We sell and hire equipment to firms that paint murals in homes, shops and schools.
They need a printer that puts colour pictures straight onto an upright wall and travels from job to job in a van.

1. Volume: 300 a year.
2. From one set-up it prints a picture at least 1.7 m long, from 350 mm or less above the floor up to 1.9 m or more.
3. A picture of that size takes an hour at most and shows no bands from 1 m away.
4. The moving payload is 2 kg: four-colour inkjet head, ink, wall sensors and aiming light.
5. It follows a wall that is up to 80 mm out of line with the machine, and the nozzles must not touch the wall.
6. It works under a 3.0 m ceiling and stands level on uneven floors, with nothing fixed to floor or wall.
7. For transport it passes doors 800 mm wide. No part is longer than 2.0 m, and nothing stands higher than 1.6 m.
8. Total mass is 90 kg at most. One person sets it up and never lifts more than 20 kg; the rest may be wheeled.
9. It runs from a 230 V single-phase socket and is rated at 350 W.
10. It has an emergency stop to ISO 13850. Nothing may drop when the power fails.
11. It is used indoors at 10 to 35 °C.
12. Cost at the works is 3,500 euros or less, complete. Our customers do their own repairs, so wearing parts should be trade parts.
13. The maker is a medium-sized machine builder with machining, sheet metal, welding, painting and electrical assembly. Outside suppliers offer castings, mouldings, forgings, extrusions, gears, springs, rubber parts, circuit boards and plating.

# The design

## What must move, and how fast

A picture 1.7 m long and 1.55 m high in an hour is the hard number. The head prints a 24 mm strip in eight passes, so the machine steps 3 mm between passes. That makes 567 passes, with 21 more that first scan the wall, and leaves 6.1 s for each.

| Choice | Taken | Rejected, and why |
|---|---|---|
| Fast stroke | Upright; about 5.5 kg moves at 600 mm/s | Along the floor: about 53 kg moves, and 2 m/s² bends a 2.5 Hz mast by a/ω² = 8 mm |
| Mast for transport | Folds in half | Telescopic: the carriage would meet two column widths. Loose halves: the belt comes off at each job |
| Guides | Wheels on slotted profile | Ball rails: about 9.5 m of rail on two axes, cut at fold and track joint, against the cost aim |
| Travel drive | Rack in two lengths | Belt: must be rethreaded and tensioned whenever the track is parted |

One pass takes about 4 s: 2.6 s of stroke, 1.2 s of step and the reversals. The picture takes about 39 minutes.

## A track that comes apart

The track is 2,250 mm long: a 500 mm base, on which the folded machine is wheeled, and a 1,750 mm extension. Rungs milled to 410 mm set the gauge. A dowel, a diamond pin and two bolts with wing nuts align and close the joint. Eight levelling castors have screw feet for uneven floors.

The trolley has twelve V wheels in the rails' outer slots and four ball bearings on the rail tops. Travel is 1,880 mm.

The rack is a trade bar, 20 mm wide and 15 mm high, and the extension's five rungs hold it every 428 mm. At 300 N the pinion pushes it sideways with 300 × tan 20° = 109 N. On three rungs it would span 855 mm and bend 1.2 mm, and the teeth engage by only 3 mm. Over the base's 460 mm, the longest span, it bends 0.2 mm. All printing steps go the same way, so the backlash of about 0.3 mm stays closed.

## A slender mast and small steps

Two 40 mm profile columns stand 180 mm apart. Along the track their stiffness at the top is 3EI/L³ = 2.7 N/mm. With about 9 kg of effective mass that gives 2.8 Hz, and about 2.5 Hz once the joints yield. A brace would stiffen the mast but would stand in the way of the fold, so the steps are gentle instead. A 3 mm step in 1.2 s with a sine-shaped acceleration peaks at 13 mm/s², which bends the mast by less than 0.1 mm.

Both halves are 1,250 mm long. Folded through 170°, the upper half ends 20 mm above the deck and rests on a magnetic rubber catch. Upright, a strap on each column is clamped by four M6 screws to a bar in the slot behind it. Lowering the half takes 6.6 kg × 9.81 × 0.65 m = 42 N m by hand.

## Three axes: force needed and force at hand

| Axis | Needed | Available |
|---|---|---|
| Travel, 200 mm/s | 53 kg × 0.5 m/s² plus rolling: about 60 N | 1.0 N m × 5 × 0.9 / 15 mm = 300 N |
| Lift, 600 mm/s | 54 N weight plus wheels and hose: about 86 N | 0.64 N m × 3 × 0.95 / 15.9 mm = 114 N; peak 340 N |
| Gap, 30 mm/s | about 20 N | 0.25 N m on a 4 mm lead at 0.3 efficiency: about 115 N |

Travel uses a stepper with a 5:1 planetary gearbox. The lift uses a 200 W servo with a spring brake, a 3:1 belt stage and a 15 mm toothed belt. The belt's 200 N pretension exceeds the rated thrust, so neither run goes slack under rated load at any height. The jackshaft runs in two 6001 bearings in one bore.

The gap slide has a 100 mm stroke on a miniature ball rail. Here 200 mm of rail is cheap and the head needs the precision. At full print speed it can follow a slope of 30/600, or 1 in 20.

## Keeping nozzles off the wall, and wet

The head plate is a bevelled skid with the nozzles 1 mm behind its face, so it meets a bump first. But a bump narrower than its 27 × 31 mm window could reach the nozzles, and an ultrasonic beam could miss it. Two laser sensors therefore scan the wall 49 mm ahead of the nozzles, with a spot as wide as the 3 mm step, so that no strip goes unseen. At 600 mm/s and 2 ms they take a reading every 1.2 mm, and the controller keeps the head back from the bumps they find. Before the picture, 21 passes with the head drawn back scan the first 62 mm, for which the track has room. The tanks stand higher than the nozzles, so valve dampers hold the ink back. A magnetic cap seals the nozzles between jobs.

## Pieces and how they are made

At 300 a year, a 15,000 euro mould for one cover would add 50 euros to each machine of the first year. The cost aim therefore favours profile, laser-cut sheet and trade parts.

| Pieces | Material | Process and what it asks |
|---|---|---|
| Rails, rungs, columns | 6063-T6 profile | Sawn; rungs milled to length; holes drilled in jigs; one section throughout |
| Racks, jackshaft | C45 | Racks sawn from trade lengths, in the middle of a tooth gap, and drilled; jackshaft turned, then its keyways cut |
| Brackets, guards, straps | S235, 2 to 6 mm | Laser, bent where needed; inner radius equals thickness |
| Deck, ties, carriage plate, slide arm | 6061-T6, 6 to 8 mm | Laser; plates then drilled, ties milled to set the column gauge |
| Pedestal, belt blocks, shrouds, head plate | 6061-T6 | Milled from block |
| Hinge leaves, roller blocks | S235 | Leaves milled and reamed; blocks sawn and drilled |
| Spacers, bushes, pins | 11SMnPb30 | Turned from bar |
| Housing, head cover, ink tray | 5052-H32, 1.5 mm | Laser, bent, powder coated |
| Cabinet and door | DC01, 1.5 mm | Laser, bent; cabinet welded; powder coated |
| Back plate | Galvanised DX51D, 2 mm | Laser, no paint |

Motors, pinion, belts, pulleys, wheels, bearings, castors, sensors, ink parts and electrics are bought, which suits customers who do their own repairs.

## Power, leads and hoses

The 350 × 240 × 800 mm cabinet stands on the deck and counterweights the head. It holds 48, 24 and 42 V supplies, the drivers and the computer, cooled by a 120 mm fan. The stop button drops a contactor that cuts the supply of all three axis motors and lets the lift brake close.

A hose climbs to the tie below the fold, and a second hangs from there in a loop to the carriage. The loop lies along the track, so a step cannot swing it into the belt. Coded plugs part every lead between cabinet and mast.

## Assembly and service

1. Build both track frames, fit castors and racks, and join the two.
2. Fit roller blocks under the deck; add the lower mast, lift drive and guards.
3. Run the bench-built carriage in from above and set its eccentric wheels.
4. Pin on the upper half, clamp the straps, thread and tension the belt.
5. Roll the trolley onto the track and set the pinion's mesh in its slots.
6. Lower the wired cabinet onto two dowels, bolt it through its door and fit the track's end stops.

For transport, a screw parks the carriage, a sprung pin locks the trolley into the base rack, the mast folds and the extension comes off.

## Check against the brief

| Target | Verdict |
|---|---|
| 300 a year | Processes suit it without moulds; shop hours not costed |
| Picture size | Met: 1,880 mm of travel; nozzle centre from 313 to 2,113 mm above the floor. With nozzles up to 15 mm above that centre, 22 mm of run-up remain at the bottom. They take 0.6² / (2 × 0.022) = 8.2 m/s², so with about 8 kg, belt and turning parts included, 86 + 8 × 8.2 = 152 N of the 340 N peak |
| One hour | Met by calculation: about 39 minutes |
| No bands | To be tested |
| Payload 2 kg | Met: the parts drawn weigh about 0.8 kg and are in the lift's 86 N; a full 2 kg makes it about 98 N, under the rated 114 N |
| Wall 80 mm out | Met: 100 mm stroke; if all 80 mm fall within the picture's height, passes slow to about 580 mm/s |
| Nozzles off the wall | To be tested: the lasers scan every strip (49 − 13.5) / 3 = 11.8, so 11 full steps, before the skid's window reaches it, and the head keeps back from bumps that would fit the window; the smallest bump they find is to be tested |
| 3.0 m ceiling | Met: about 2,650 mm, also while the mast swings up |
| Level on uneven floors | Missed as drawn: the eight screw feet stand 1 mm below their wheels and can be wound down only 0.1 mm further. Castors with a longer stroke must be chosen, then tested |
| Nothing fixed to floor or wall | Missed: nothing is fixed, but a push of about 60 N at the top can tip the machine, as shown below |
| Doors, length, folded height | Met: about 550 × 740 × 1,410 mm folded; extension under 1,780 mm |
| 90 kg; 20 kg lifted | Met by estimate: 77 kg, without outriggers and damper; extension about 16 kg. The other 61 kg are wheeled; a ramp into the van isn't in the model yet and must be chosen. To be weighed |
| 350 W; 10 to 35 °C | To be tested |
| Emergency stop, no drop | Brake and contactor fitted; the stop circuit's performance level to ISO 13849-1 must be worked out; to be tested |
| Wearing parts from the trade | Met: belts, wheels, bearings and pinion are trade parts, and so are the racks, which need only a saw and a drill |
| 3,500 euros | Not costed; profile guides, bent sheet and trade parts serve it, but parts and shop hours must be added up before release |

These weak spots stay open; tipping and the fold miss what a safe machine needs and must be cured:

- **Track sag.** The extension's castors are 1,490 mm apart. Two rollers at 130 N each bend the rail about 2.4 mm, and to either side of mid-span the mast leans by up to an estimated 5 mm at the picture's top. This bows the picture smoothly. If test prints show it, more castors must go into the same slots.
- **Tipping.** A push of 77 × 9.81 × 0.22 / 2.65, about 60 N, at the mast's top can tip the machine. Plug-in outriggers on both sides of the track must widen its stance; their reach, which the wall limits to about 0.2 m on its side, has to be worked out and proved by a tipping test, and with the damper they must stay within the 13 kg still free.
- **Fold.** It has no stay or damper, so the user carries the 42 N m. A damper must let the half sink slowly if it slips from the hand at any angle; its size and its room beside the belt have to be worked out.
- **Steppers.** Travel and gap have no encoder, so lost steps go unseen until the next homing, and on the gap axis they could bring the skid to the wall, and the nozzles onto a bump that fits its window. That axis needs an encoder, or a check of each pass's wall readings against the last.

The model that follows has no outriggers, fold damper or longer-stroke castors yet; all three must be added before release.

design.py (build123d, millimetres) builds the pieces and their assembly, and ends with product, the parts list, where each made piece names the folder of its shop programs. Part 1 of 5:

FILE: design.py
"""Rail-guided vertical wall printer with a folding twin-column mast.

Sizes are in the machine's own frame: x along the track, y toward the wall, z up, with the
cabinet's near corner at x = y = 0. FRAME turns the whole machine into the shop's frame.
"""

import math
from collections import defaultdict, namedtuple
from functools import cache

from build123d import *


FRAME = Rot(0, 0, 90)
X, Y, Z = Vector(1, 0, 0), Vector(0, 1, 0), Vector(0, 0, 1)
LOW, HIGH = (Align.CENTER, Align.CENTER, Align.MIN), (Align.CENTER, Align.CENTER, Align.MAX)
PITCH = {3: 0.5, 4: 0.7, 5: 0.8, 6: 1, 8: 1.25}  # ISO metric coarse
CLEAR = {3: 3.4, 4: 4.5, 5: 5.5, 6: 6.6, 8: 9}
M5_BORE, M8_BORE, DRILL_POINT = 5.1, 8.1, 118
M8_CLOSE = 8.4  # ISO 273, fine series

# Slotted profile 40 x 40, slot 8, with V lips for the wheels
PROFILE, PROFILE_R, CORE_D = 40, 1.5, 6.8
HALF = PROFILE / 2
SLOT, SLOT_MOUTH, SLOT_LIP, SLOT_ROOM, SLOT_DEPTH, SLOT_FLOOR = 8.2, 12, 4.3, 20, 12.5, 11.4
CORNER_VOID, CORNER_VOID_AT = 6, 15
T_NUT_W, T_NUT_T, T_NUT_BALL = 16, 5, 4
WASHERS = {3: (3.2, 9, 1), 5: (5.3, 15, 2), 6: (6.4, 17, 3), 8: (8.4, 21, 4)}  # DIN 7349
LOCK_WASHERS = {3: (3.2, 6, 0.4), 4: (4.3, 8, 0.5), 5: (5.3, 10, 0.6), 6: (6.4, 11, 0.7), 8: (8.4, 15, 0.8)}  # DIN 6798 A

# V wheel; its axis stands WHEEL_OFF from the profile's face when the flanks press on the lips
WHEEL_D, WHEEL_W, WHEEL_TIP, WHEEL_HUB_D, WHEEL_HUB_W = 24, 11, 6.6, 10, 12
WHEEL_BORE, WHEEL_BEARING_D, WHEEL_BEARING_W, WHEEL_SHIM, WHEEL_PRELOAD = 5, 16, 5, (9, 1), 0.05
WHEEL_OFF = WHEEL_D / 2 - (SLOT_MOUTH - WHEEL_TIP) / 2 - WHEEL_PRELOAD
BUFFER_D, BUFFER_L, BUFFER_STUD = 20, 20, 12
PROX_D, PROX_L, PROX_NUT, PROX_GAP = 12, 60, 6, 2  # switches at 4
SUNK_D, M16_NUT = {5: 11.3, 6: 13.5}, 8  # countersinks for ISO 10642, and the height of a thin nut M16

# Track
CASTOR_H, CASTOR_D, CASTOR_W, CASTOR_TRAIL, CASTOR_PAD_D = 70, 38, 20, 38, 36
RAIL_Z, RAIL_TOP = CASTOR_H + HALF, CASTOR_H + PROFILE
RAIL_Y = (40, 490)
TRACK_Y, RUNG_L = sum(RAIL_Y) / 2, RAIL_Y[1] - RAIL_Y[0] - PROFILE
TRACK_START, BASE_L, EXTENSION_L = -20, 500, 1750
TRACK_JOINT = TRACK_START + BASE_L
TRACK_END = TRACK_JOINT + EXTENSION_L
BASE_RUNGS, EXTENSION_RUNGS = (HALF, BASE_L - HALF), tuple(HALF + (EXTENSION_L - PROFILE) * k / 4 for k in range(5))
BASE_CASTORS, EXTENSION_CASTORS = (45, BASE_L - 70), (110, EXTENSION_L - 150)
KEY_HOLE_D, DOWEL_D, DOWEL_L, DOWEL_FIT, JOINT_BOLT_Y = 6.5, 8, 30, 0.03, 120
STOP_Y, STOP_Z, STOP_W, STOP_T, STOP_SPREAD, STOP_SCREWS = 360, 126, 70, 5, 15, 24
LIMIT_X, LIMIT_Y, LIMIT_Z, LIMIT_AHEAD, VANE_H = 20, 49, 123, 8, 20  # a limit sensor's tip on its striker, and how far before the buffer it switches

# Travel drive: rack and pinion, module 1.5
MODULE, PINION_TEETH, PRESSURE_ANGLE, BACKLASH = 1.5, 20, 20, 0.15
TOOTH_PITCH, PINION_R = math.pi * MODULE, MODULE * PINION_TEETH / 2
RACK_W, RACK_H, RACK_SCREW_Y = 20, 15, -10.5  # a trade section, which the rungs are close enough to keep in mesh
BASE_RACK_TEETH, EXTENSION_RACK_TEETH = 106, 371
RACK_SEAT, RACK_SEAT_W, RACK_OFF = 1, RACK_W + 0.05, 2.5  # milled across each rung, and so far off its middle that the travel motor clears the cabinet
RACK_Y, RACK_Z = TRACK_Y + RACK_OFF + RACK_W / 2 - MODULE, RAIL_TOP - RACK_SEAT
PINION_X, PINION_Y, PINION_Z = 300, RACK_Y + PINION_R, RAIL_TOP + 2
PINION_FACE, PINION_L, PINION_HUB_D, PINION_BORE = 15, 28, 25, 12
NEMA23, NEMA23_HOLES, NEMA23_PILOT = 57, 47.14, 38.1  # NEMA 23 face
MOTOR_PLATE, MOTOR_PLATE_SCREWS, MOTOR_WINDOW = (72, 96, 4), (24, 77), 60
KEY, KEY_L, KEY_SEAT, KEYWAY_TO = 4, 16, 2.5, 7.8  # DIN 6885 for a 12 mm shaft

# Trolley
DECK_L, DECK_W, DECK_T, DECK_TOP = 350, 535, 8, 150
DECK_Z = DECK_TOP - DECK_T
BLOCK_L, BLOCK_T, BLOCK_H, BLOCK_GAP, BLOCK_SCREWS, GUIDE_PITCH = 80, 18, 40, 2, 25, 27
BLOCK_X = (BLOCK_L / 2, DECK_L - BLOCK_L / 2)
BLOCK_Y = (RAIL_Y[0] - HALF - BLOCK_GAP - BLOCK_T / 2, RAIL_Y[1] + HALF + BLOCK_GAP + BLOCK_T / 2)
GUIDE_Y = BLOCK_T / 2 + BLOCK_GAP - WHEEL_OFF
GUIDE_SPACER_L = DECK_Z - BLOCK_H - RAIL_Z - WHEEL_HUB_W / 2
B608, B6001 = (8, 12.5, 13.1, 22, 7), (12, 17.1, 17.7, 28, 8)  # bore, inner ring, outer ring's bore, outside, width
ROLLER_PRELOAD, ROLLER_SPACER_D, ROLLER_SPACER_L = 0.03, 12, 4
ECCENTRIC, ROLLER_BUSH_AF, ROLLER_BUSH_HEAD = 0.6, 10, 4  # each roller is set onto the rail by its eccentric bush
ROLLER_Z = RAIL_TOP + B608[3] / 2 - ROLLER_PRELOAD - DECK_Z
STRIKER_X, STRIKER_T, STRIKER_H, STRIKER_FOOT, STRIKER_SCREW_X = 10, 3, 29, 32, 20
BRACKET_T = 2
CABLE_HOLE, CABLE_HOLE_D, GROMMET_HOLE_D, GROMMET_BORE = (175, 150), 24, 14, 10
CABLE_CLIPS_Y, CABLE_CLIP_EAR, CABLE_CLIP_T = (295, 215), 12, 1.5  # one each side of the rack
PLUNGER_AT, PLUNGER_D, PLUNGER_L, PLUNGER_PIN, PLUNGER_STROKE = (40, RACK_Y + RACK_SCREW_Y), 16, 26, 8, 12  # transport lock, into the base's rack

# Mast
MAST_X, MAST_Y, COLUMN_PITCH, COLUMN_L = 110, 400, 180, 1250
COLUMN_Y = (MAST_Y - COLUMN_PITCH / 2, MAST_Y + COLUMN_PITCH / 2)
MAST_FRONT, MAST_BACK, FOLD_Z = MAST_X - HALF, MAST_X + HALF, DECK_TOP + COLUMN_L
TIE_L, TIE_H, TIE_T, TIE_SCREWS = COLUMN_PITCH + PROFILE, 50, 5, 25
TIE_STEP, TIE_GAUGE = 3, COLUMN_PITCH - PROFILE  # the thick middle of a tie stands between the columns
TIE_FRONT, TIE_BACK = MAST_BACK - TIE_STEP, MAST_BACK + TIE_T
FOOT_TIE_Z, LOWER_TIE_Z, HOSE_TIE_Z, UPPER_TIE_Z, TOP_TIE_Z = 275, 555, 1310, 1680, 2620
GUSSET_L, GUSSET_H, GUSSET_W, GUSSET_T, GUSSET_UP, GUSSET_OUT = 70, 85, 36, 3, (35, 68), (30, 55)
FOLD_ANGLE, HINGE_OFF, KNUCKLE_R, HINGE_PIN_D = 170, 8, 7.5, 8
LEAF_L, LEAF_W, TONGUE_W, LEAF_PLAY, LEAF_ROOT, LEAF_FILLET, LEAF_SCREWS, LEAF_SEAT = 50, 36, 18, 0.1, 10, 5.5, (21, 40), 5
CATCH_D, CATCH_L, CATCH_DISC_T, CATCH_GIVE = 30, 25, 5, 0.5  # the folded mast lies on a magnetic buffer, and its leaves meet so many degrees later
REST_W, REST_T, REST_FOOT, REST_SCREWS = 50, 4, 40, (28, 14)
STRAP_L, STRAP_W, STRAP_T, STRAP_SCREWS, STRAP_SLIDE = 160, 30, 5, (-60, -20, 20, 60), 82
SLOT_BAR_W, SLOT_BAR_T = 15, 6
SHELF_L, SHELF_H, SHELF_W, SHELF_T, SHELF_SCREWS = 30, 55, 36, 4, (22, 44)  # buffer bracket
HOSE_Y, HOSE_D, HOSE_OUT, HOSE_BRACKET_W, HOSE_BRACKET_L, HOSE_BOLTS = 353, 16, 24.5, 30, 40, (8, 12)
PLUG_D, PLUG_L, PLUG_BACK, ELBOW = 20, 38, 16, (28, 28)  # circular plug, M20 x 1.5
MOTOR_PLUG_D, MOTOR_ELBOW = 16, (24, 26)  # plug M12, in a socket M16 x 1.5

# Lift drive: belts of 5 mm pitch (HTD 5M)
BELT_PITCH, BELT_T, LIFT_BELT_W, STAGE_BELT_W = 5, 1.65, 15, 9
LIFT_TEETH, LARGE_TEETH, SMALL_TEETH, PULLEY_HUB = 20, 54, 18, 8
PULLEY_D = {20: 30.7, 54: 84.8, 18: 27.5}
SHAFT_X, SHAFT_Z, STAGE_CENTRES, STAGE_Y = 100, 200, 132, 452.5  # the stage belt slips on, 5 under the large pulley and 11 before the column
SHAFT_D, SHAFT_Y, SHAFT_L, COLLAR_D, COLLAR_L = 12, 382, 77, 16, 6
PEDESTAL_Y, PEDESTAL_W, PEDESTAL_TOP, PEDESTAL_LIP, PEDESTAL_LIP_D, PEDESTAL_FEET = 411, 50, 26, 2, 24, 16
END_FLOAT, RETAINER_SCREWS = 0.1, 29
PEDESTAL_T = PEDESTAL_LIP + 2 * B6001[4] + COLLAR_L + END_FLOAT
SERVO, SERVO_L, SERVO_CIRCLE, SERVO_PILOT, SERVO_SHAFT = 60, 116, 70, 50, 14  # 60 mm servo face
SERVO_X, SERVO_Y = SHAFT_X + STAGE_CENTRES, 430
SERVO_BRACKET_W, SERVO_BRACKET_T, SERVO_FEET, SERVO_WINGS, SERVO_SLOT = 70, 6, (42, -27), (110, 26), 14
GUARD_X, GUARD_Y, GUARD_H, GUARD_FOOT_X, GUARD_FOOT, GUARD_WALL_H = (49, 276), 468, 99, 205, 24, 94  # round the belt stage
NIP_GUARD, NIP_GUARD_Y, NIP_SCREWS = (23, 50, 3), 409, (6, 18)
IDLER_W, IDLER_FLANGE_D, IDLER_FLANGE_T = 21, 36, 2
CHEEK_T, CHEEK_H, CHEEK_L, CHEEK_FOOT, CHEEK_BOLTS = 3, 60, 52, 30, (20, 12)
CHEEK_Y = 1.5 * ROLLER_SPACER_L + B608[4]
SHROUD_R, SHROUD_W, SHROUD_Y, SHROUD_T, SHROUD_SCREWS = 18.6, 50, (-30, 6), 2 * CHEEK_Y, (10, -24)  # 1.6 off the belt's back, whose teeth are 2.1 high
HOME_Y = 445

PLATE_X, PLATE_T, PLATE_W, PLATE_Z, PLATE_H, PLATE_WHEELS = 70, 8, 270, 735, 220, (20, 200)
PLATE_Y, PLATE_BACK = MAST_Y - PLATE_W / 2, PLATE_X + PLATE_T
WHEEL_Y = (COLUMN_Y[0] - HALF - WHEEL_OFF, COLUMN_Y[1] + HALF + WHEEL_OFF)
STANDOFF_D, STANDOFF_L, ECCENTRIC_D = 14, MAST_X - WHEEL_HUB_W / 2 - PLATE_BACK, 9
CLAMP_W, CLAMP_H, CLAMP_T, CAP_T, CLAMP_SCREWS, DRAW_SCREWS = 56, 30, 15.5, 5, 14, 22.5
ANCHOR_Z, TENSION_Z, CLAMP_CHANNEL, CLAMP_GROOVE = 920, 880, 18, (17, 3, 2.1)
FLAG, FLAG_Z, FLAG_SCREWS = (42, 20, 5), 746, 15
PARK_Z, PARK_L, PARK_STROKE, PARK_LIFT = 940, 30, 14, -130  # screw that holds the carriage while the mast is folded
COVER_T = 1.5
HOUSING_X, HOUSING_END, HOUSING_TOP, HOUSING_SCREWS_Y = 16, 500, 843, (335, 410)
HOUSING_Z = PLATE_Z - COVER_T
HOUSING_PLUG, HOUSING_GROMMET, DRIVER_HOLE_D = (340, 752), (33, 372), 6  # the plug is in the front wall, the grommet in the floor
HATCH, HATCH_AT, HATCH_LID, HATCH_SCREWS = (110, 86), (427, 788), (142, 98), 63
TRAY_X, TRAY_Y, TRAY_L, TRAY_LIP, TRAY_BACK, TRAY_END_X, TRAY_END_H = -30, 295, 185, 54, 57, 5, 109
TRAY_SCREWS_Y, TRAY_FLOOR_X, TRAY_BACK_Z = (345, 455), 42, 885
TANK, TANK_X, TANK_Y = (40, 38, 85), -7, (320, 362, 404, 446)
INKS = {"Black": "#151515", "Yellow": "#d8b820", "Magenta": "#a02060", "Cyan": "#1f7f9a"}

# Gap slide: MGN12 rail, NEMA 17 stepper with a Tr8 x 4 screw
GUIDE_RAIL_Y, GUIDE_RAIL_Z, GUIDE_RAIL_L, GUIDE_RAIL_PITCH = 309, 765, 200, 25
GUIDE_BLOCK_Y, GUIDE_BLOCK_L, GUIDE_BLOCK_H, GUIDE_BLOCK_HOLES, GUIDE_BLOCK_THREAD = (345, 393), 45, 13, 20, 3.5  # MGN12H
GUIDE_RAIL_HOLES = [GUIDE_RAIL_PITCH * (k + 0.5) for k in range(GUIDE_RAIL_L // GUIDE_RAIL_PITCH)]
NEMA17, NEMA17_L, NEMA17_HOLES, NEMA17_PILOT = 42, 40, 31, 22  # NEMA 17 face
SCREW_X, SCREW_Z, SCREW_L, SCREW_LEAD, GAP_MOTOR_Y = 40, 812, 180, 4, 308
GAP_BRACKET_T, GAP_BRACKET_SCREWS, GAP_HOME = 4, ((337, 796), (337, 826)), (36, 778)
NUT_BLOCK_Y, NUT_BLOCK_T, NUT_BLOCK_X, NUT_BLOCK_Z, NUT_BLOCK_SCREWS, NUT_SCREWS = 363, 12, 28, (772, 828), (783, 794), 8
ARM_T, ARM_Y, ARM_Z, ARM_STEP_Y = 6, 325, (748, 832), 545
ARM_BACK = PLATE_X - GUIDE_BLOCK_H
ARM_X = ARM_BACK - ARM_T

# Head
HEAD_X, HEAD_Y, HEAD_FRONT, HEAD_Z, HEAD_H, HEAD_FLAP = 5, 595, 720, 785, 160, 17
HEAD_BACK, HEAD_SCREWS_Y, HEAD_PLATE_H, NOZZLE_X, NOZZLE, NOSE_L = 710, 715, HEAD_H - 2 * COVER_T, 29, (26, 30), 13
NOZZLE_IN, SKID_BEVEL = 1, 3  # the head plate is a skid, behind whose face the nozzles lie
HEAD_PLATE_T = NOSE_L + NOZZLE_IN
CAP_PLATE, CAP_MAGNET, CAP_MAGNETS, CAP_CUP_H, CAP_SQUEEZE, CAP_PORT = (30, 130, 2), (13, 4.5), 56, 3.5, 0.5, 6  # nozzle cap
CAP_SEAT_D, CAP_SEAT = CAP_MAGNET[0] + 1, CAP_MAGNET[1] + NOZZLE_IN + CAP_SQUEEZE - CAP_CUP_H
DATA_LEAD, LEAD_CLIP, LEAD_CLIPS_Z = ((680, 700), (622.5, 885)), (12, 1), (765, 845)  # the head's lead lies on the cover, out of the sensors' beams
HEAD_BOLTS, HEAD_EARS = (-69, -47, 47, 69), ((0, -35.5), (-10, 35.5), (10, 35.5))
COVER_SCREWS, POST_SCREWS, HEAD_GROMMET = (-58, 58), (17, 31), (33, 625)
HEAD_BOARD, HEAD_BOARD_AT, HEAD_BOARD_POST = (90, 28), (650, 843), 6
SENSOR_PLATE_Y, SENSOR_X, SENSOR_Z, SENSOR_D, SENSOR_L, SENSOR_EAR, SENSOR_PLUG_L = 548, -20, (728, 905), 18, 60, 16, 28
SENSOR_SPINE_X, SENSOR_FOOT, SENSOR_SCREWS = 10, 26, ((564, 740), (564, 830))
FILTER_X, FILTER_PITCH, DAMPER_PITCH, DAMPER_L = NOZZLE_X, 20, 13, 42  # in line, so that their tubes pass 5.5 clear of the flap
LASER_X, LASER_Z, LASER_Y, LASER_L, POST_Y, POST_W, POST_T = 24, 955, 640, 75, 690, 28, 3  # the laser ends behind the nozzles

# Cabinet, from its own near bottom corner
CABINET_L, CABINET_W, CABINET_H, SHEET_T, JAMB, SILL = 350, 240, 800, 1.5, 15, 18
DOOR_GAP, DOOR_D, DOOR_PIVOT = 2, 20, 10
DOOR_X, DOOR_Z = JAMB + DOOR_GAP, SILL + DOOR_GAP
DOOR_W, DOOR_H = CABINET_L - 2 * DOOR_X, CABINET_H - 2 * DOOR_Z
PIVOT_X = DOOR_X + DOOR_W - DOOR_PIVOT
DOOR_SWING = round(2 * math.degrees(math.atan((DOOR_PIVOT + DOOR_GAP) / DOOR_PIVOT)), 1)
BOSS_D, BOSS_H, BOSS_THREAD, PIVOT_D, PIVOT_L = 14, DOOR_Z - SHEET_T - 1, 11, 5, 6
PIVOT_BORE, PIVOT_OUT, PIVOT_THREAD, PIVOT_NOSE_D, PIVOT_SLOT = PIVOT_D + 0.3, 1, 10, 6.4, (1.5, 2)  # the slotted end stands 1 out of its boss, within the sheet
LOCK_X, LOCK_Z, LOCK, LOCK_CUT, LOCK_SCREWS, LOCK_AXIS = 70, 403, (28, 118, 5), (22, 84), 51, 25
KEEPER_L, KEEPER_W, KEEPER_Y, CAM_T, CAM_W, CAM_SQUARE, DOOR_STOP_X = 22, 30, 22, 4, 18, 8, 55
CAM_LEAD, CAM_LEAD_ANGLE = 1.6, 20  # the cam's bevel draws the door onto its pad
DOOR_PAD, PAD_SQUEEZE, DOOR_EARTH = (20, 8, 5), 1, (263, 11)
FLOOR_BOLTS, FLOOR_DOWELS, FLOOR_DOWEL_L = ((100, 50), (250, 50), (70, 165), (280, 165)), ((40, 110), (310, 110)), 16
FAN, FAN_T, FAN_HOLES, FAN_BORE, FAN_AT, FAN_WINDOW = 120, 25, 105, 116, (120, 120), (110, 14)  # 120 mm fan
CONTROL_Z, STOP_BUTTON_Y, CONTROLS_Y = 700, 65, (128, 168, 208)
INLET_AT, INLET_CUT, EARTH_AT = (190, 33), (47, 27), (190, 68)  # snap-in IEC 60320 C14 with switch and fuse
VENTS, VENT, VENT_PITCH, VENT_AT = 12, (5, 36), 11, (105, 765)
MOTOR_PLUGS_X, MOTOR_PLUG_Z, ELBOW_AT, CAP_STOWED = (130, 160, 190, 220, 250), 34, (215, 760), (290, 600)

# Back plate, and the middle of each unit on it
PANEL, PANEL_AT, PANEL_POST = (300, 685, 2), (25, 55), 10
PANEL_SCREWS = [(u, v) for u in (10, PANEL[0] - 10) for v in (10, PANEL[1] - 10)]
Unit = namedtuple("Unit", "at size screws")
SUPPLIES = {"Supply 48 V": Unit((80, 130), (124, 225, 41), [(u, v) for u in (-25, 25) for v in (-75, 75)]),
            "Supply 24 V": Unit((215, 88), (97, 129, 30), [(0, -39), (0, 39)]),
            "Supply 42 V": Unit((215, 220), (82, 99, 30), [(0, -27), (0, 27)])}
FLANGED = {"Mains filter": Unit((48, 440), (44, 60, 30), [(0, -37), (0, 37)]),
           "Servo driver": Unit((135, 460), (85, 116, 35), [(0, -65), (0, 65)]),
           "Stepper driver": Unit((238, 460), (76, 98, 34), [(0, -56), (0, 56)]),
           "Computer": Unit((88, 612), (120, 110, 45), [(0, -62), (0, 62)])}
MAIN_BOARD = Unit((225, 610), (110, 130, 1.6), [(u, v) for u in (-50, 50) for v in (-60, 60)])
DIN_RAIL = Unit((150, 325), (260, 35, 7.5), [(-122, 0), (122, 0)])  # EN 60715
DIN_UNITS = {"Breaker": (53, (36, 82, 70)), "Mains terminals": (105, (60, 46, 42)), "Contactor": (162, (45, 70, 78)), "Low voltage terminals": (213, (48, 46, 42)),
             "Fuse terminals": (253, (24, 62, 56))}
BOARD_POST = 8
GAP_BOARD, GAP_BOARD_R, GAP_BOARD_AT, GAP_BOARD_SCREWS = (96, 30, 1.6), 2, (36, 440), (88, 22)

TRAVEL = (TRACK_START + BUFFER_L - STRIKER_X, TRACK_END - BUFFER_L - DECK_L + STRIKER_X)
LIFT, GAP = (-472, 1328), (-10, 90)  # the lift's lower buffer has room to yield above the belt guard


# ---------------------------------------------------------------- features that many pieces share

Hole = namedtuple("Hole", "at along d depth blind tap tap_depth ream sink", defaults=(False, 0, 0, 0, 0))


def tapped(at, along, m, depth, blind=False):
    """A thread of size m, through a wall of that depth or, if blind, that deep."""
    return Hole(at, along, m - PITCH[m] if m != 8 else CORE_D, depth + 2.5 * PITCH[m] * blind, blind, m, depth)


def bore(holes):
    """Cuts holes, threads and countersinks in the open part, those of one kind as a pattern."""
    kinds = defaultdict(list)
    for h in holes:
        kinds[h._replace(at=None, along=None)].append(Plane(h.at, z_dir=h.along))
    for h, planes in kinds.items():
        with Locations(*planes):
            if h.tap_depth < h.depth:
                Cylinder((h.ream or h.d) / 2, h.depth, align=LOW, mode=Mode.SUBTRACT)
            if h.tap:
                Cylinder(h.tap / 2, h.tap_depth, align=LOW, mode=Mode.SUBTRACT)
            if h.sink:
                Cone(h.sink / 2, 0, h.sink / 2, align=LOW, mode=Mode.SUBTRACT)
            if h.blind:
                with Locations((0, 0, h.depth)):
                    Cone(h.d / 2, 0, h.d / 2 / math.tan(math.radians(DRILL_POINT / 2)), align=LOW, mode=Mode.SUBTRACT)


def slab(xs, ys, zs, mode=Mode.ADD):
    """A box between two values on each axis, in the open part."""
    with Locations((sum(xs) / 2, sum(ys) / 2, sum(zs) / 2)):
        Box(*(abs(b - a) for a, b in (xs, ys, zs)), mode=mode)


def peg(at, along, d, length, mode=Mode.ADD):
    """A cylinder from a point, in the open part."""
    with Locations(Plane(at, z_dir=along)):
        Cylinder(d / 2, length, align=LOW, mode=mode)


def outline(points, radii=None):
    """A polygon, with a radius at the corners that radii lists by their number."""
    with BuildSketch() as sketch:
        Polygon(*points, align=None)
        for k, r in (radii or {}).items():
            fillet(sketch.vertices().sort_by_distance((*points[k], 0))[0], r)
    return sketch.sketch


def bent(path, t):
    """The section of a sheet whose outside follows path, turning left, with an inner radius of t."""
    corners = [Vector(*p) for p in path]
    lefts = [Z.cross((b - a).normalized()) for a, b in zip(corners, corners[1:])]
    inner = [p + (a + b) * t / (1 + a.dot(b)) for p, a, b in zip(corners, lefts[:1] + lefts, lefts + lefts[-1:])]
    points = [(p.X, p.Y) for p in corners + inner[::-1]]
    bends = range(1, len(path) - 1)
    return outline(points, {**{k: 2 * t for k in bends}, **{len(points) - 1 - k: t for k in bends}})


def prism(section, axis, start, end, mode=Mode.ADD):
    """Extrudes a section in the open part: along X it is drawn in (y, z), along Y in (x, z), along Z in (x, y)."""
    plane = Plane.YZ.offset(start) if axis is X else Plane.XZ.offset(-start) if axis is Y else Plane.XY.offset(start)
    extrude(plane * section, end - start, dir=axis, mode=mode)


def turned(points, radii=None):
    """Revolves (radius, z) points about Z in the open part."""
    revolve((Plane.XZ * outline(points, radii)).faces(), Axis.Z)


def rounded(w, h, r, at=(0, 0)):
    with BuildSketch() as sketch:
        with Locations(at):
            RectangleRounded(w, h, r)
    return sketch.sketch


def slots(spots, length, width, angle=0):
    with BuildSketch() as sketch:
        with Locations(*spots):
            SlotOverall(length, width, rotation=angle)
    return sketch.sketch


def hexagon(across_flats):
    with BuildSketch() as sketch:
        RegularPolygon(across_flats / 2, 6, major_radius=False)
    return sketch.sketch


def chamfered_square(side, corner):
    a, b = side / 2, side / 2 - corner
    return outline([(a, -b), (a, b), (b, a), (-b, a), (-a, b), (-a, -b), (-b, -a), (b, -a)])


def square(w, h=None, at=(0, 0)):
    """The corners of a hole pattern."""
    return [(at[0] + a * w / 2, at[1] + b * (h or w) / 2) for a in (-1, 1) for b in (-1, 1)]


def spread(middle, pitch, count=4):
    return [middle + pitch * (k - (count - 1) / 2) for k in range(count)]


def plate(w, h, t, r, holes):
    with BuildPart() as part:
        prism(rounded(w, h, r), Z, 0, t)
        bore(holes)
    return part.part


def sleeve(d, bore_d, length):
    """A turned spacer with broken edges."""
    edge = 0.3
    with BuildPart() as part:
        turned([(bore_d / 2, 0), (d / 2 - edge, 0), (d / 2, edge), (d / 2, length - edge), (d / 2 - edge, length), (bore_d / 2, length)])
    return part.part


def eccentric(across_flats, head, spigot, holes):
    """A hexagon for the spanner over z = 0, a spigot under it, and a hole off their axis."""
    (d, length), edge = spigot, 0.3
    with BuildPart() as part:
        prism(hexagon(across_flats), Z, 0, head)
        turned([(0, -length), (d / 2 - edge, -length), (d / 2, edge - length), (d / 2, 0), (0, 0)])
        bore(holes)
    return part.part


# ---------------------------------------------------------------- track

def profile_points():
    """The outline of the slotted profile, and the numbers of its four outer corners."""
    shoulder = SLOT_DEPTH - (SLOT_ROOM - SLOT_FLOOR) / 2
    flank = [(SLOT_MOUTH / 2, 0), (SLOT / 2, (SLOT_MOUTH - SLOT) / 2), (SLOT / 2, SLOT_LIP), (SLOT_ROOM / 2, SLOT_LIP), (SLOT_ROOM / 2, shoulder), (SLOT_FLOOR / 2, SLOT_DEPTH)]
    side, points = [(HALF, HALF), *((w, HALF - d) for w, d in flank), *((-w, HALF - d) for w, d in flank[::-1])], []
    for _ in range(4):
        points += side
        side = [(-v, u) for u, v in side]
    return points, range(0, len(points), len(side))


@cache
def profile_section():
    points, corners = profile_points()
    with BuildSketch() as sketch:
        add(outline(points, {k: PROFILE_R for k in corners}))
        with Locations(*square(2 * CORNER_VOID_AT)):
            Rectangle(CORNER_VOID, CORNER_VOID, mode=Mode.SUBTRACT)
        Circle(CORE_D / 2, mode=Mode.SUBTRACT)
    return sketch.sketch


def profile(length, holes=()):
    with BuildPart() as part:
        prism(profile_section(), X, 0, length)
        bore(holes)
    return part.part


def rail_holes(rungs, end, way, fit):
    """Key holes for the rungs' screws, and the dowel's reamed seat in the core."""
    return [*(Hole((x, -HALF, 0), Y, KEY_HOLE_D, PROFILE) for x in rungs), Hole((end, 0, 0), way, DOWEL_D - 0.2, DOWEL_L / 2 + 1, True, ream=DOWEL_D + fit, sink=DOWEL_D + 1.2)]


# Both rails of a side are cut from one length and keep their way up, so that their tops are level when their cores are in line.
BASE_RAIL_HOLES = rail_holes(BASE_RUNGS, BASE_L, -X, DOWEL_FIT)
EXTENSION_RAIL_HOLES = rail_holes(EXTENSION_RUNGS, 0, X, -DOWEL_FIT)
RUNG_HOLES = [tapped((0, 0, 0), X, 8, 20, True), tapped((RUNG_L, 0, 0), -X, 8, 20, True), *(Hole((RUNG_L / 2 + s * JOINT_BOLT_Y, -HALF, 0), Y, CLEAR[8], PROFILE) for s in (-1, 1))]


def make_base_rail():
    return profile(BASE_L, BASE_RAIL_HOLES)


def make_extension_rail():
    return profile(EXTENSION_L, EXTENSION_RAIL_HOLES)


def make_rung():
    """Its milled ends set the track's gauge, and the seat between them the rack's line."""
    with BuildPart() as part:
        prism(profile_section(), X, 0, RUNG_L)
        slab(spread(RUNG_L / 2 + RACK_OFF, RACK_SEAT_W, 2), (-HALF, HALF), (HALF - RACK_SEAT, HALF), Mode.SUBTRACT)
        bore(RUNG_HOLES)
    return part.part


def rack(teeth, holes):
    """Teeth toward +y, pitch line on y = 0. Both ends lie in the middle of a gap, so that lengths butt in pitch."""
    slope, half = math.tan(math.radians(PRESSURE_ANGLE)), TOOTH_PITCH / 4 - BACKLASH / 2
    root, tip, length = -1.25 * MODULE, MODULE, teeth * TOOTH_PITCH
    tooth = [(-half + root * slope, root), (-half + tip * slope, tip), (half - tip * slope, tip), (half - root * slope, root)]
    edge = [((k + 0.5) * TOOTH_PITCH + x, y) for k in range(teeth) for x, y in tooth]
    with BuildPart() as part:
        prism(outline([(0, tip - RACK_W), (length, tip - RACK_W), (length, root), *edge[::-1], (0, root)]), Z, 0, RACK_H)
        bore(holes)
    return part.part


BASE_RACK_L = BASE_RACK_TEETH * TOOTH_PITCH
BASE_RACK_HOLES = [*(Hole((x + BASE_RACK_L - BASE_L, RACK_SCREW_Y, RACK_H), -Z, CLEAR[6], RACK_H) for x in BASE_RUNGS),
                   Hole((PLUNGER_AT[0] + TRAVEL[0] + BASE_RACK_L - TRACK_JOINT, RACK_SCREW_Y, RACK_H), -Z, PLUNGER_PIN + 0.5, RACK_H, sink=PLUNGER_PIN + 2)]
EXTENSION_RACK_HOLES = [Hole((x, RACK_SCREW_Y, RACK_H), -Z, CLEAR[6], RACK_H) for x in EXTENSION_RUNGS]


def make_base_rack():
    return rack(BASE_RACK_TEETH, BASE_RACK_HOLES)


def make_extension_rack():
    return rack(EXTENSION_RACK_TEETH, EXTENSION_RACK_HOLES)


def make_end_stop():
    """Carries the buffer, and a vane that the limit sensor passes sideways. The origin is on the rung's slot."""
    t, rise, level = STOP_T, STOP_Z - RAIL_Z, LIMIT_Z - RAIL_Z
    vane, reach = LIMIT_Y + PROX_GAP + t, BUFFER_L + LIMIT_X + LIMIT_AHEAD
    with BuildPart() as part:
        prism(rounded(vane - 2 * t + STOP_W / 2, rise + 24, 4, ((vane - 2 * t - STOP_W / 2) / 2, rise / 2)), Z, 0, t)
        prism(bent([(vane, -reach), (vane, t), (vane - 3 * t, t)], t), Y, level - VANE_H / 2, level + VANE_H / 2)
        bore(Hole((x, y, 0), Z, CLEAR[6], STOP_T) for x, y in ((-STOP_SCREWS, 0), (STOP_SCREWS, 0), (-STOP_SPREAD, rise)))
    return part.part


# ---------------------------------------------------------------- trolley and travel drive

STRIKER_SCREWS = [(x, STOP_Y + s * STOP_SCREWS) for x in (STRIKER_X + STRIKER_SCREW_X, DECK_L - STRIKER_X - STRIKER_SCREW_X) for s in (-1, 1)]
GUSSET_FEET = [(MAST_BACK + x, y) for y in COLUMN_Y for x in GUSSET_OUT]
PEDESTAL_BOLTS = [(SHAFT_X + s * PEDESTAL_FEET, PEDESTAL_Y + PEDESTAL_T / 2) for s in (-1, 1)]
SERVO_BOLTS = [(SERVO_X + s * SERVO_FEET[0], SERVO_Y + SERVO_FEET[1]) for s in (-1, 1)]
BLOCK_BOLTS = [[(x + s * BLOCK_SCREWS, y) for x in BLOCK_X for s in (-1, 1)] for y in BLOCK_Y]
FOLD_PIN, FOLD_LEAN = Vector(MAST_BACK + HINGE_OFF, MAST_Y, FOLD_Z), math.radians(180 - FOLD_ANGLE)
CATCH = Pos(FOLD_PIN) * Rot(0, FOLD_ANGLE, 0) * Pos(-FOLD_PIN) * Location(Plane((TIE_BACK + CATCH_DISC_T + CATCH_L, MAST_Y, TOP_TIE_Z), x_dir=Y, z_dir=-X))
REST_UP = (CATCH.position.Z - DECK_TOP) / math.cos(FOLD_LEAN)
REST_X = CATCH.position.X + REST_UP * math.sin(FOLD_LEAN)
REST_BOLTS = [(REST_X - REST_SCREWS[0], MAST_Y + s * REST_SCREWS[1]) for s in (-1, 1)]
MOTOR_PLATE_BOLTS = square(*MOTOR_PLATE_SCREWS, (PINION_X, PINION_Y))
CABLE_CLIP_SCREWS = [(CABLE_HOLE[0] + CABLE_CLIP_EAR, y) for y in CABLE_CLIPS_Y]
GUARD_SCREWS = [(x, GUARD_Y + GUARD_FOOT / 2 + 1) for x in (GUARD_FOOT_X + 10, GUARD_X[1] - 16)]
DECK_HOLES = [*(Hole((*p, DECK_T), -Z, CLEAR[6], DECK_T, sink=SUNK_D[6]) for p in BLOCK_BOLTS[0]),
              *(Hole((*p, DECK_T), -Z, CLEAR[6], DECK_T) for p in PEDESTAL_BOLTS),
              *(Hole((*p, DECK_T), -Z, DOWEL_D - 0.2, DECK_T, ream=DOWEL_D - DOWEL_FIT) for p in FLOOR_DOWELS),
              *(tapped((*p, DECK_T), -Z, 6, DECK_T) for p in (*GUSSET_FEET, *MOTOR_PLATE_BOLTS, *SERVO_BOLTS, *REST_BOLTS, *FLOOR_BOLTS)),
              *(tapped((*p, DECK_T), -Z, 5, DECK_T) for p in STRIKER_SCREWS + GUARD_SCREWS),
              *(tapped((*p, DECK_T), -Z, 4, DECK_T) for p in CABLE_CLIP_SCREWS)]


def make_deck():
    """Slots let the far roller blocks close on the rail."""
    with BuildPart() as part:
        prism(rounded(DECK_L, DECK_W, 2, (DECK_L / 2, DECK_W / 2)), Z, 0, DECK_T)
        prism(rounded(MOTOR_WINDOW, MOTOR_WINDOW, 5, (PINION_X, PINION_Y)), Z, 0, DECK_T, Mode.SUBTRACT)
        prism(slots(BLOCK_BOLTS[1], 10, 8, 90), Z, 0, DECK_T, Mode.SUBTRACT)
        bore([Hole((*CABLE_HOLE, 0), Z, CABLE_HOLE_D, DECK_T), Hole((*PLUNGER_AT, 0), Z, PLUNGER_D + 0.3, DECK_T), *(Hole((MAST_X, y, 0), Z, CLEAR[8], DECK_T) for y in COLUMN_Y)])
        bore(DECK_HOLES)
    return part.part


GUIDES_X = spread(0, GUIDE_PITCH, 3)
ROLLER_BLOCK_HOLES = [*(tapped((s * BLOCK_SCREWS, 0, 0), -Z, 6, 14, True) for s in (-1, 1)),
                      *(tapped((x, GUIDE_Y, -BLOCK_H), Z, 5, 9, True) for x in GUIDES_X),
                      tapped((ECCENTRIC, BLOCK_T / 2, ROLLER_Z), -Y, 5, 12, True)]


def make_roller_block():
    """Hangs under the deck, with the rail on its +y side."""
    with BuildPart() as part:
        Box(BLOCK_L, BLOCK_T, BLOCK_H, align=HIGH)
        bore(ROLLER_BLOCK_HOLES)
    return part.part


def make_guide_spacer():
    return sleeve(WHEEL_HUB_D, M5_BORE, GUIDE_SPACER_L)


def make_roller_spacer():
    return sleeve(ROLLER_SPACER_D, M8_BORE, ROLLER_SPACER_L)


ROLLER_BUSH_SPIGOT = (B608[0] - 0.03, B608[4] + ROLLER_SPACER_L - 0.5)
ROLLER_BUSH_HOLES = [Hole((ECCENTRIC, 0, ROLLER_BUSH_HEAD), -Z, M5_BORE, ROLLER_BUSH_HEAD + ROLLER_BUSH_SPIGOT[1])]


def make_roller_bush():
    """The roller's axle: turned with a spanner until the roller takes the weight off the V wheels, then clamped by its screw."""
    return eccentric(ROLLER_BUSH_AF, ROLLER_BUSH_HEAD, ROLLER_BUSH_SPIGOT, ROLLER_BUSH_HOLES)


STRIKER_EAR = STOP_W / 2 + 2 * STRIKER_T


def make_striker():
    """Meets the buffer with its face at x = 0; its ear holds the limit sensor across the track."""
    t = STRIKER_T
    with BuildPart() as part:
        prism(bent([(STRIKER_FOOT, 0), (0, 0), (0, -STRIKER_H)], t), Y, -STOP_W / 2, STOP_W / 2)
        prism(bent([(0, 3 * t - STRIKER_EAR), (0, -STRIKER_EAR), (STRIKER_FOOT, -STRIKER_EAR)], t), Z, -STRIKER_H, -3 * t)
        bore(Hole((STRIKER_SCREW_X, s * STOP_SCREWS, 0), -Z, CLEAR[5], t) for s in (-1, 1))
        bore([Hole((LIMIT_X, -STRIKER_EAR, LIMIT_Z - DECK_Z), Y, PROX_D + 0.3, t)])
    return part.part


def gear_section():
    """Involute teeth, one of them on +x."""
    angle = math.radians(PRESSURE_ANGLE)
    base, root, tip = PINION_R * math.cos(angle), PINION_R - 1.25 * MODULE, PINION_R + MODULE
    involute = lambda a: math.tan(a) - a
    half = lambda r: (TOOTH_PITCH / 2 - BACKLASH) / (2 * PINION_R) + involute(angle) - involute(math.acos(min(base / r, 1)))
    polar = lambda r, a: (r * math.cos(a), r * math.sin(a))
    step, radii = 2 * math.pi / PINION_TEETH, [base + (tip - base) * k / 4 for k in range(5)]
    with BuildSketch() as sketch:
        with BuildLine():
            for k in range(PINION_TEETH):
                for s in (-1, 1):
                    Line(polar(root, k * step + s * half(base)), polar(base, k * step + s * half(base)))
                    Spline(*(polar(r, k * step + s * half(r)) for r in radii))
                ThreePointArc(*(polar(tip, k * step + s * half(tip)) for s in (-1, 0, 1)))
                ThreePointArc(polar(root, k * step + half(base)), polar(root, (k + 0.5) * step), polar(root, (k + 1) * step - half(base)))
        make_face()
    return sketch.sketch


PINION_HOLES = [tapped((0, PINION_HUB_D / 2, (PINION_FACE + PINION_L) / 2), -Y, 4, (PINION_HUB_D - PINION_BORE) / 2 + 1)]


def pinion():
    """Bought with its bore, keyway and set screw's thread."""
    with BuildPart() as part:
        prism(gear_section(), Z, 0, PINION_FACE)
        peg((0, 0, PINION_FACE), Z, PINION_HUB_D, PINION_L - PINION_FACE)
        peg((0, 0, 0), Z, PINION_BORE, PINION_L, Mode.SUBTRACT)
        slab((0, KEYWAY_TO), (-KEY / 2, KEY / 2), (0, PINION_L), Mode.SUBTRACT)
        bore(PINION_HOLES)
    return part.part


def make_motor_plate():
    """Its slots set the pinion's mesh."""
    w, h, t = MOTOR_PLATE
    with BuildPart() as part:
        prism(rounded(w, h, 4), Z, 0, t)
        prism(slots(square(*MOTOR_PLATE_SCREWS), 9, CLEAR[6], 90), Z, 0, t, Mode.SUBTRACT)
        bore([Hole((0, 0, 0), Z, NEMA23_PILOT + 0.3, t), *(Hole((*p, 0), Z, CLEAR[5], t) for p in square(NEMA23_HOLES))])
    return part.part


# ---------------------------------------------------------------- mast

LOWER_COLUMN_HOLES = [tapped((0, 0, 0), X, 8, 25, True)]


def make_lower_column():
    return profile(COLUMN_L, LOWER_COLUMN_HOLES)


def make_upper_column():
    return profile(COLUMN_L)


def make_gusset():
    """A web with one flange on the column (x = 0) and one on the deck (z = 0)."""
    t, side, bend = GUSSET_T, -GUSSET_W / 2, 2 * GUSSET_T
    with BuildPart() as part:
        prism(outline([(bend + t, bend + t), (bend + t, bend), (GUSSET_L, bend), (GUSSET_L, 4 * bend), (4 * bend, GUSSET_H), (bend, GUSSET_H), (bend, bend + t)]), Y, side, side + t)
        prism(bent([(0, -side), (0, side), (bend + t, side)], t), Z, bend + t, GUSSET_H)
        prism(bent([(side, bend + t), (side, 0), (-side, 0)], t), X, bend + t, GUSSET_L)
        bore([*(Hole((0, 0, z), X, CLEAR[6], t) for z in GUSSET_UP), *(Hole((x, 0, 0), Z, CLEAR[6], t) for x in GUSSET_OUT)])
    return part.part


def tie_blank():
    with BuildPart() as part:
        prism(rounded(TIE_L, TIE_H, 3), Z, -TIE_STEP, TIE_T)
    return part.part


def tie(holes):
    """Across both columns, which close on its shoulders: x runs toward the wall, y up, and their backs are z = 0."""
    with BuildPart() as part:
        add(tie_blank())
        for s in (-1, 1):
            slab((s * TIE_GAUGE / 2, s * TIE_L / 2), (-TIE_H / 2, TIE_H / 2), (-TIE_STEP, 0), Mode.SUBTRACT)
        bore(holes)
    return part.part


def tie_holes(d, spots):
    return [*TIE_HOLES, *(Hole((*p, -TIE_STEP), Z, d, TIE_STEP + TIE_T) for p in spots)]


CHEEK_SPOTS = square(2 * (CHEEK_Y + CHEEK_BOLTS[0]), 2 * CHEEK_BOLTS[1])
TIE_HOLES = [Hole((*p, 0), Z, CLEAR[6], TIE_T) for p in square(COLUMN_PITCH, TIE_SCREWS)]
FOOT_TIE_HOLES = tie_holes(PROX_D + 0.3, [(HOME_Y - MAST_Y, 0)])
HOSE_TIE_HOLES = tie_holes(CLEAR[5], [(HOSE_Y - MAST_Y + s * HOSE_BOLTS[0], HOSE_BOLTS[1]) for s in (-1, 1)])
TOP_TIE_HOLES = [*tie_holes(CLEAR[5], CHEEK_SPOTS), tapped((0, 0, -TIE_STEP), Z, 6, TIE_STEP + TIE_T)]


def make_tie():
    return tie(TIE_HOLES)


def make_foot_tie():
    return tie(FOOT_TIE_HOLES)


def make_hose_tie():
    return tie(HOSE_TIE_HOLES)


def make_top_tie():
    return tie(TOP_TIE_HOLES)


def make_hose_bracket():
    """One on each side of the tie, each with a circular plug in its shelf."""
    with BuildPart() as part:
        prism(bent([(0, TIE_H), (0, 0), (HOSE_BRACKET_L, 0)], BRACKET_T), Y, -HOSE_BRACKET_W / 2, HOSE_BRACKET_W / 2)
        bore(Hole((0, s * HOSE_BOLTS[0], TIE_H / 2 + HOSE_BOLTS[1]), X, CLEAR[5], BRACKET_T) for s in (-1, 1))
        bore([Hole((HOSE_OUT, 0, 0), Z, PLUG_D + 0.3, BRACKET_T)])
    return part.part


LEAF_TIP = LEAF_L * math.tan(math.radians((180 - FOLD_ANGLE - CATCH_GIVE) / 2))
LEAF_HOLES = [Hole((s, LEAF_TIP, 0), -Y, CLEAR[6], LEAF_TIP + HINGE_OFF) for s in LEAF_SCREWS]
LEAF_PIN_HOLE, LEAF_RECESS_D = Hole((0, 0, LEAF_W / 2), -Z, HINGE_PIN_D - 0.2, LEAF_W, ream=HINGE_PIN_D), 11.5


def leaf_section():
    """The pin is at the origin and the column's face at y = -HINGE_OFF. The raised tips of two leaves meet only if the catch is pressed flat."""
    with BuildSketch() as sketch:
        Circle(KNUCKLE_R)
        add(outline([(0, -KNUCKLE_R), (LEAF_ROOT / 2, -HINGE_OFF), (LEAF_L, -HINGE_OFF), (LEAF_L, LEAF_TIP), (2 * KNUCKLE_R, 0), (0, 0)]))
        fillet(sketch.vertices().sort_by_distance((KNUCKLE_R, 0, 0))[0], LEAF_FILLET)
    return sketch.sketch


def leaf(notches):
    with BuildPart() as part:
        prism(leaf_section(), Z, -LEAF_W / 2, LEAF_W / 2)
        for zs in notches:
            slab((-KNUCKLE_R, LEAF_ROOT), (-HINGE_OFF, KNUCKLE_R), zs, Mode.SUBTRACT)
        bore([LEAF_PIN_HOLE, *LEAF_HOLES])
        for s in LEAF_SCREWS:
            peg((s, LEAF_SEAT - HINGE_OFF, 0), Y, LEAF_RECESS_D, HINGE_OFF + LEAF_TIP, Mode.SUBTRACT)
    return part.part


def make_fork_leaf():
    return leaf([(-TONGUE_W / 2 - LEAF_PLAY, TONGUE_W / 2 + LEAF_PLAY)])


def make_tongue_leaf():
    return leaf([(-LEAF_W / 2, -TONGUE_W / 2), (TONGUE_W / 2, LEAF_W / 2)])


CLIP_D, CLIP_T, CLIP_GROOVE, PIN_HEAD = 6, 0.7, 0.8, (12, 2)  # DIN 6799
PIN_R, PIN_GRIP, PIN_L = HINGE_PIN_D / 2 - 0.025, LEAF_W + 0.1, LEAF_W + 3


def make_hinge_pin():
    with BuildPart() as part:
        turned([(0, -PIN_HEAD[1]), (PIN_HEAD[0] / 2, -PIN_HEAD[1]), (PIN_HEAD[0] / 2, 0), (PIN_R, 0), (PIN_R, PIN_L - 0.5), (PIN_R - 0.5, PIN_L), (0, PIN_L)])
        with Locations((0, 0, PIN_GRIP)):
            Cylinder(HINGE_PIN_D, CLIP_GROOVE, align=LOW, mode=Mode.SUBTRACT)
            Cylinder(CLIP_D / 2, CLIP_GROOVE, align=LOW)
    return part.part


def make_fold_strap():
    return plate(STRAP_L, STRAP_W, STRAP_T, 3, [Hole((x, 0, 0), Z, CLEAR[6], STRAP_T) for x in STRAP_SCREWS])


SLOT_BAR_HOLES = [tapped((x, 0, SLOT_BAR_T), -Z, 6, SLOT_BAR_T) for x in STRAP_SCREWS]


def make_slot_bar():
    """Lies in the slot behind the strap and bridges the fold."""
    return plate(STRAP_L, SLOT_BAR_W, SLOT_BAR_T, 2, SLOT_BAR_HOLES)


def make_fold_rest():
    """Stands on the deck, and leans as the folded mast does; the catch on it meets the top tie."""
    up = Vector(-math.sin(FOLD_LEAN), 0, math.cos(FOLD_LEAN))
    top = up * (REST_UP + CATCH_D / 2)
    with BuildPart() as part:
        prism(bent([(-REST_FOOT, 0), (0, 0), (top.X, top.Z)], REST_T), Y, -REST_W / 2, REST_W / 2)
        bore([Hole(up * REST_UP, up.cross(Y), CLEAR[6], REST_T), *(Hole((-REST_SCREWS[0], s * REST_SCREWS[1], 0), Z, CLEAR[6], REST_T) for s in (-1, 1))])
    return part.part


BUFFER_OUT = MAST_FRONT - PLATE_X - PLATE_T / 2
SHELF_HOLES = [Hole((BUFFER_OUT, 0, 0), -Z, CLEAR[6], SHELF_T)]


def make_buffer_bracket():
    """Its leg lies on the column (x = 0); the buffer stands on z = 0, in line with the carriage plate."""
    with BuildPart() as part:
        prism(bent([(SHELF_L, 0), (0, 0), (0, -SHELF_H)], SHELF_T), Y, -SHELF_W / 2, SHELF_W / 2)
        bore([*SHELF_HOLES, *(Hole((0, 0, -z), X, CLEAR[6], SHELF_T) for z in SHELF_SCREWS)])
    return part.part


# ---------------------------------------------------------------- lift drive

PEDESTAL_H = SHAFT_Z - DECK_TOP
RETAINER_HOLES = [tapped((*p, PEDESTAL_T), -Z, 3, 8, True) for p in square(RETAINER_SCREWS)]

PEDESTAL_FOOT_HOLES = [tapped((s * PEDESTAL_FEET, -PEDESTAL_H, PEDESTAL_T / 2), Y, 6, 14, True) for s in (-1, 1)]
PEDESTAL_TOP_HOLES = [tapped((0, PEDESTAL_TOP, z), -Y, 4, 8, True) for z in NIP_SCREWS]
SHROUD_SPOTS = [(s * SHROUD_SCREWS[0], SHROUD_SCREWS[1]) for s in (-1, 1)]
PEDESTAL_FACE_HOLES = [tapped((*p, 0), Z, 4, 11, True) for p in SHROUD_SPOTS]
PEDESTAL_BORE, LEAD_IN = B6001[3] + 0.01, 0.5


def pedestal_section():
    return outline([(-PEDESTAL_W / 2, -PEDESTAL_H), (PEDESTAL_W / 2, -PEDESTAL_H), (PEDESTAL_W / 2, PEDESTAL_TOP), (-PEDESTAL_W / 2, PEDESTAL_TOP)], {2: 6, 3: 6})


def make_pedestal():
    """Both jackshaft bearings lie in one bore, between its lip and the retainer."""
    with BuildPart() as part:
        prism(pedestal_section(), Z, 0, PEDESTAL_T)
        bore([Hole((0, 0, PEDESTAL_T), -Z, PEDESTAL_LIP_D, PEDESTAL_T), Hole((0, 0, PEDESTAL_T), -Z, PEDESTAL_BORE, PEDESTAL_T - PEDESTAL_LIP, sink=PEDESTAL_BORE + 2 * LEAD_IN)])
        bore(RETAINER_HOLES + PEDESTAL_FACE_HOLES + PEDESTAL_FOOT_HOLES + PEDESTAL_TOP_HOLES)
    return part.part


def make_retainer():
    """Keeps the bearings in, and closes the belt stage on the side of the pedestal and at its front."""
    t, front, rear, depth = BRACKET_T, SHAFT_X - GUARD_X[0], SERVO_BRACKET_W / 2 + 5 - STAGE_CENTRES, GUARD_Y - PEDESTAL_Y - PEDESTAL_T - BRACKET_T - 0.4
    with BuildPart() as part:
        prism(bent([(rear, 0), (front, 0), (front, depth)], t), Y, t - PEDESTAL_H, GUARD_WALL_H - PEDESTAL_H)
        bore([Hole((0, 0, 0), Z, PEDESTAL_LIP_D, t), *(Hole((*p, 0), Z, CLEAR[3], t) for p in square(RETAINER_SCREWS))])
    return part.part


def make_belt_guard():
    """Far wall, roof and rear of the belt stage; it slides off toward +x. y = 0 is its outside, and z = 0 the deck."""
    t, (front, rear), near = BRACKET_T, GUARD_X, PEDESTAL_Y + PEDESTAL_T - GUARD_Y
    with BuildPart() as part:
        slab((front, rear - 2 * t), (-t, 0), (2 * t, GUARD_H - 2 * t))
        prism(bent([(0, GUARD_H - 3 * t), (0, GUARD_H), (near, GUARD_H)], t), X, front, rear - 3 * t)
        prism(bent([(rear, near), (rear, 0), (rear - 3 * t, 0)], t), Z, 3 * t, GUARD_H - 3 * t)
        prism(bent([(-t, 3 * t), (-t, 0), (GUARD_FOOT, 0)], t), X, GUARD_FOOT_X, rear - 3 * t)
        bore(Hole((x, y - GUARD_Y, 0), Z, CLEAR[5], t) for x, y in GUARD_SCREWS)
    return part.part


def make_nip_guard():
    """Fills the room between the lift belt's two runs, over the pulley."""
    return plate(*NIP_GUARD, 2, [Hole((0, PEDESTAL_Y + y - NIP_GUARD_Y, 0), Z, CLEAR[4], NIP_GUARD[2]) for y in NIP_SCREWS])


SHROUD_HOLES = [Hole((*p, SHROUD_T), -Z, CLEAR[4], SHROUD_T) for p in SHROUD_SPOTS]


def shroud_section():
    low, high = SHROUD_Y
    with BuildSketch() as sketch:
        add(outline([(-SHROUD_W / 2, low), (SHROUD_W / 2, low), (SHROUD_W / 2, high), (-SHROUD_W / 2, high)], {0: 8, 1: 8}))
        add(slots([(0, SHROUD_R)], 4 * SHROUD_R, 2 * SHROUD_R, 90), mode=Mode.SUBTRACT)
        fillet(sketch.vertices().group_by(Axis.Y)[-1], 2.5)
    return sketch.sketch


def make_belt_shroud():
    """Round the lift pulley and round the idler: the belt, slack when the mast is folded, can leave neither their teeth nor their flanges."""
    with BuildPart() as part:
        prism(shroud_section(), Z, 0, SHROUD_T)
        bore(SHROUD_HOLES)
    return part.part


COLLAR_AT = PEDESTAL_Y + PEDESTAL_LIP + B6001[4] - SHAFT_Y
SHAFT_KEYS = (3 + KEY_L / 2, SHAFT_L - 3 - KEY_L / 2)


def jackshaft_points():
    """Bearing seats k6 beside the collar, pulley seats f7 at the ends."""
    slip, seat, a, b, w = SHAFT_D / 2 - 0.01, SHAFT_D / 2 + 0.005, COLLAR_AT, COLLAR_AT + COLLAR_L, B6001[4]
    return [(0, 0), (slip - LEAD_IN, 0), (slip, LEAD_IN), (slip, a - w - 1), (seat, a - w), (seat, a), (COLLAR_D / 2, a), (COLLAR_D / 2, b), (seat, b), (seat, b + w), (slip, b + w + 1),
            (slip, SHAFT_L - LEAD_IN), (slip - LEAD_IN, SHAFT_L), (0, SHAFT_L)]


def make_jackshaft():
    with BuildPart() as part:
        turned(jackshaft_points())
        prism(slots([(0, z) for z in SHAFT_KEYS], KEY_L, KEY, 90), X, SHAFT_D / 2 - KEY_SEAT, SHAFT_D, Mode.SUBTRACT)
    return part.part


SERVO_SPOTS = square(SERVO_CIRCLE / math.sqrt(2))
SERVO_BRACKET_HOLES = [tapped((u, SERVO_BRACKET_T, PEDESTAL_H + v), -Y, 5, SERVO_BRACKET_T) for u, v in SERVO_SPOTS]


def make_servo_bracket():
    """The motor's face lies on y = 0, and the foot under the motor; the slots in its wings tension the stage belt."""
    t = SERVO_BRACKET_T
    with BuildPart() as part:
        prism(bent([(SERVO_FEET[1], 0), (t, 0), (t, GUARD_WALL_H)], t), X, -SERVO_BRACKET_W / 2, SERVO_BRACKET_W / 2)
        prism(rounded(*SERVO_WINGS, 4, (0, SERVO_FEET[1])), Z, 0, t)
        prism(slots([(s * SERVO_FEET[0], SERVO_FEET[1]) for s in (-1, 1)], SERVO_SLOT, CLEAR[6]), Z, 0, t, Mode.SUBTRACT)
        bore([Hole((0, 0, PEDESTAL_H), Y, SERVO_PILOT + 0.6, t), *SERVO_BRACKET_HOLES])
    return part.part


def make_idler_cheek():
    """Its foot lies on the tie (x = 0); the idler is on its -y side. It has the shroud's holes both ways up, and so serves both sides."""
    with BuildPart() as part:
        prism(bent([(-CHEEK_L, 0), (0, 0), (0, CHEEK_FOOT)], CHEEK_T), Z, -CHEEK_H / 2, CHEEK_H / 2)
        bore([Hole((SHAFT_X - TIE_FRONT, 0, 0), Y, M8_CLOSE, CHEEK_T), *(Hole((0, CHEEK_BOLTS[0], s * CHEEK_BOLTS[1]), -X, CLEAR[5], CHEEK_T) for s in (-1, 1))])
        bore(Hole((SHAFT_X - TIE_FRONT + u, 0, s * v), Y, CLEAR[4], CHEEK_T) for u, v in SHROUD_SPOTS for s in (-1, 1))
    return part.part


# ---------------------------------------------------------------- carriage
# The carriage's larger pieces are drawn about the plate's lower near corner.

CARRIAGE = Vector(PLATE_X, PLATE_Y, PLATE_Z)


def local(x, y, z):
    return tuple(Vector(x, y, z) - CARRIAGE)


def local_yz(points):
    return [(y - PLATE_Y, z - PLATE_Z) for y, z in points]


WHEEL_Z = [PLATE_Z + z for z in PLATE_WHEELS]
GAP_STOP_R = 8.5 / 2
GAP_STOPS = [(y, GUIDE_RAIL_Z + 11) for y in (GUIDE_BLOCK_Y[0] - GUIDE_BLOCK_L / 2 + GAP[0] - GAP_STOP_R, GUIDE_BLOCK_Y[1] + GUIDE_BLOCK_L / 2 + GAP[1] + GAP_STOP_R)]
ANCHOR_SPOTS = [(MAST_Y + s * CLAMP_SCREWS, ANCHOR_Z) for s in (-1, 1)]
FLAG_SPOTS = [(HOME_Y + s * FLAG_SCREWS, FLAG_Z) for s in (-1, 1)]
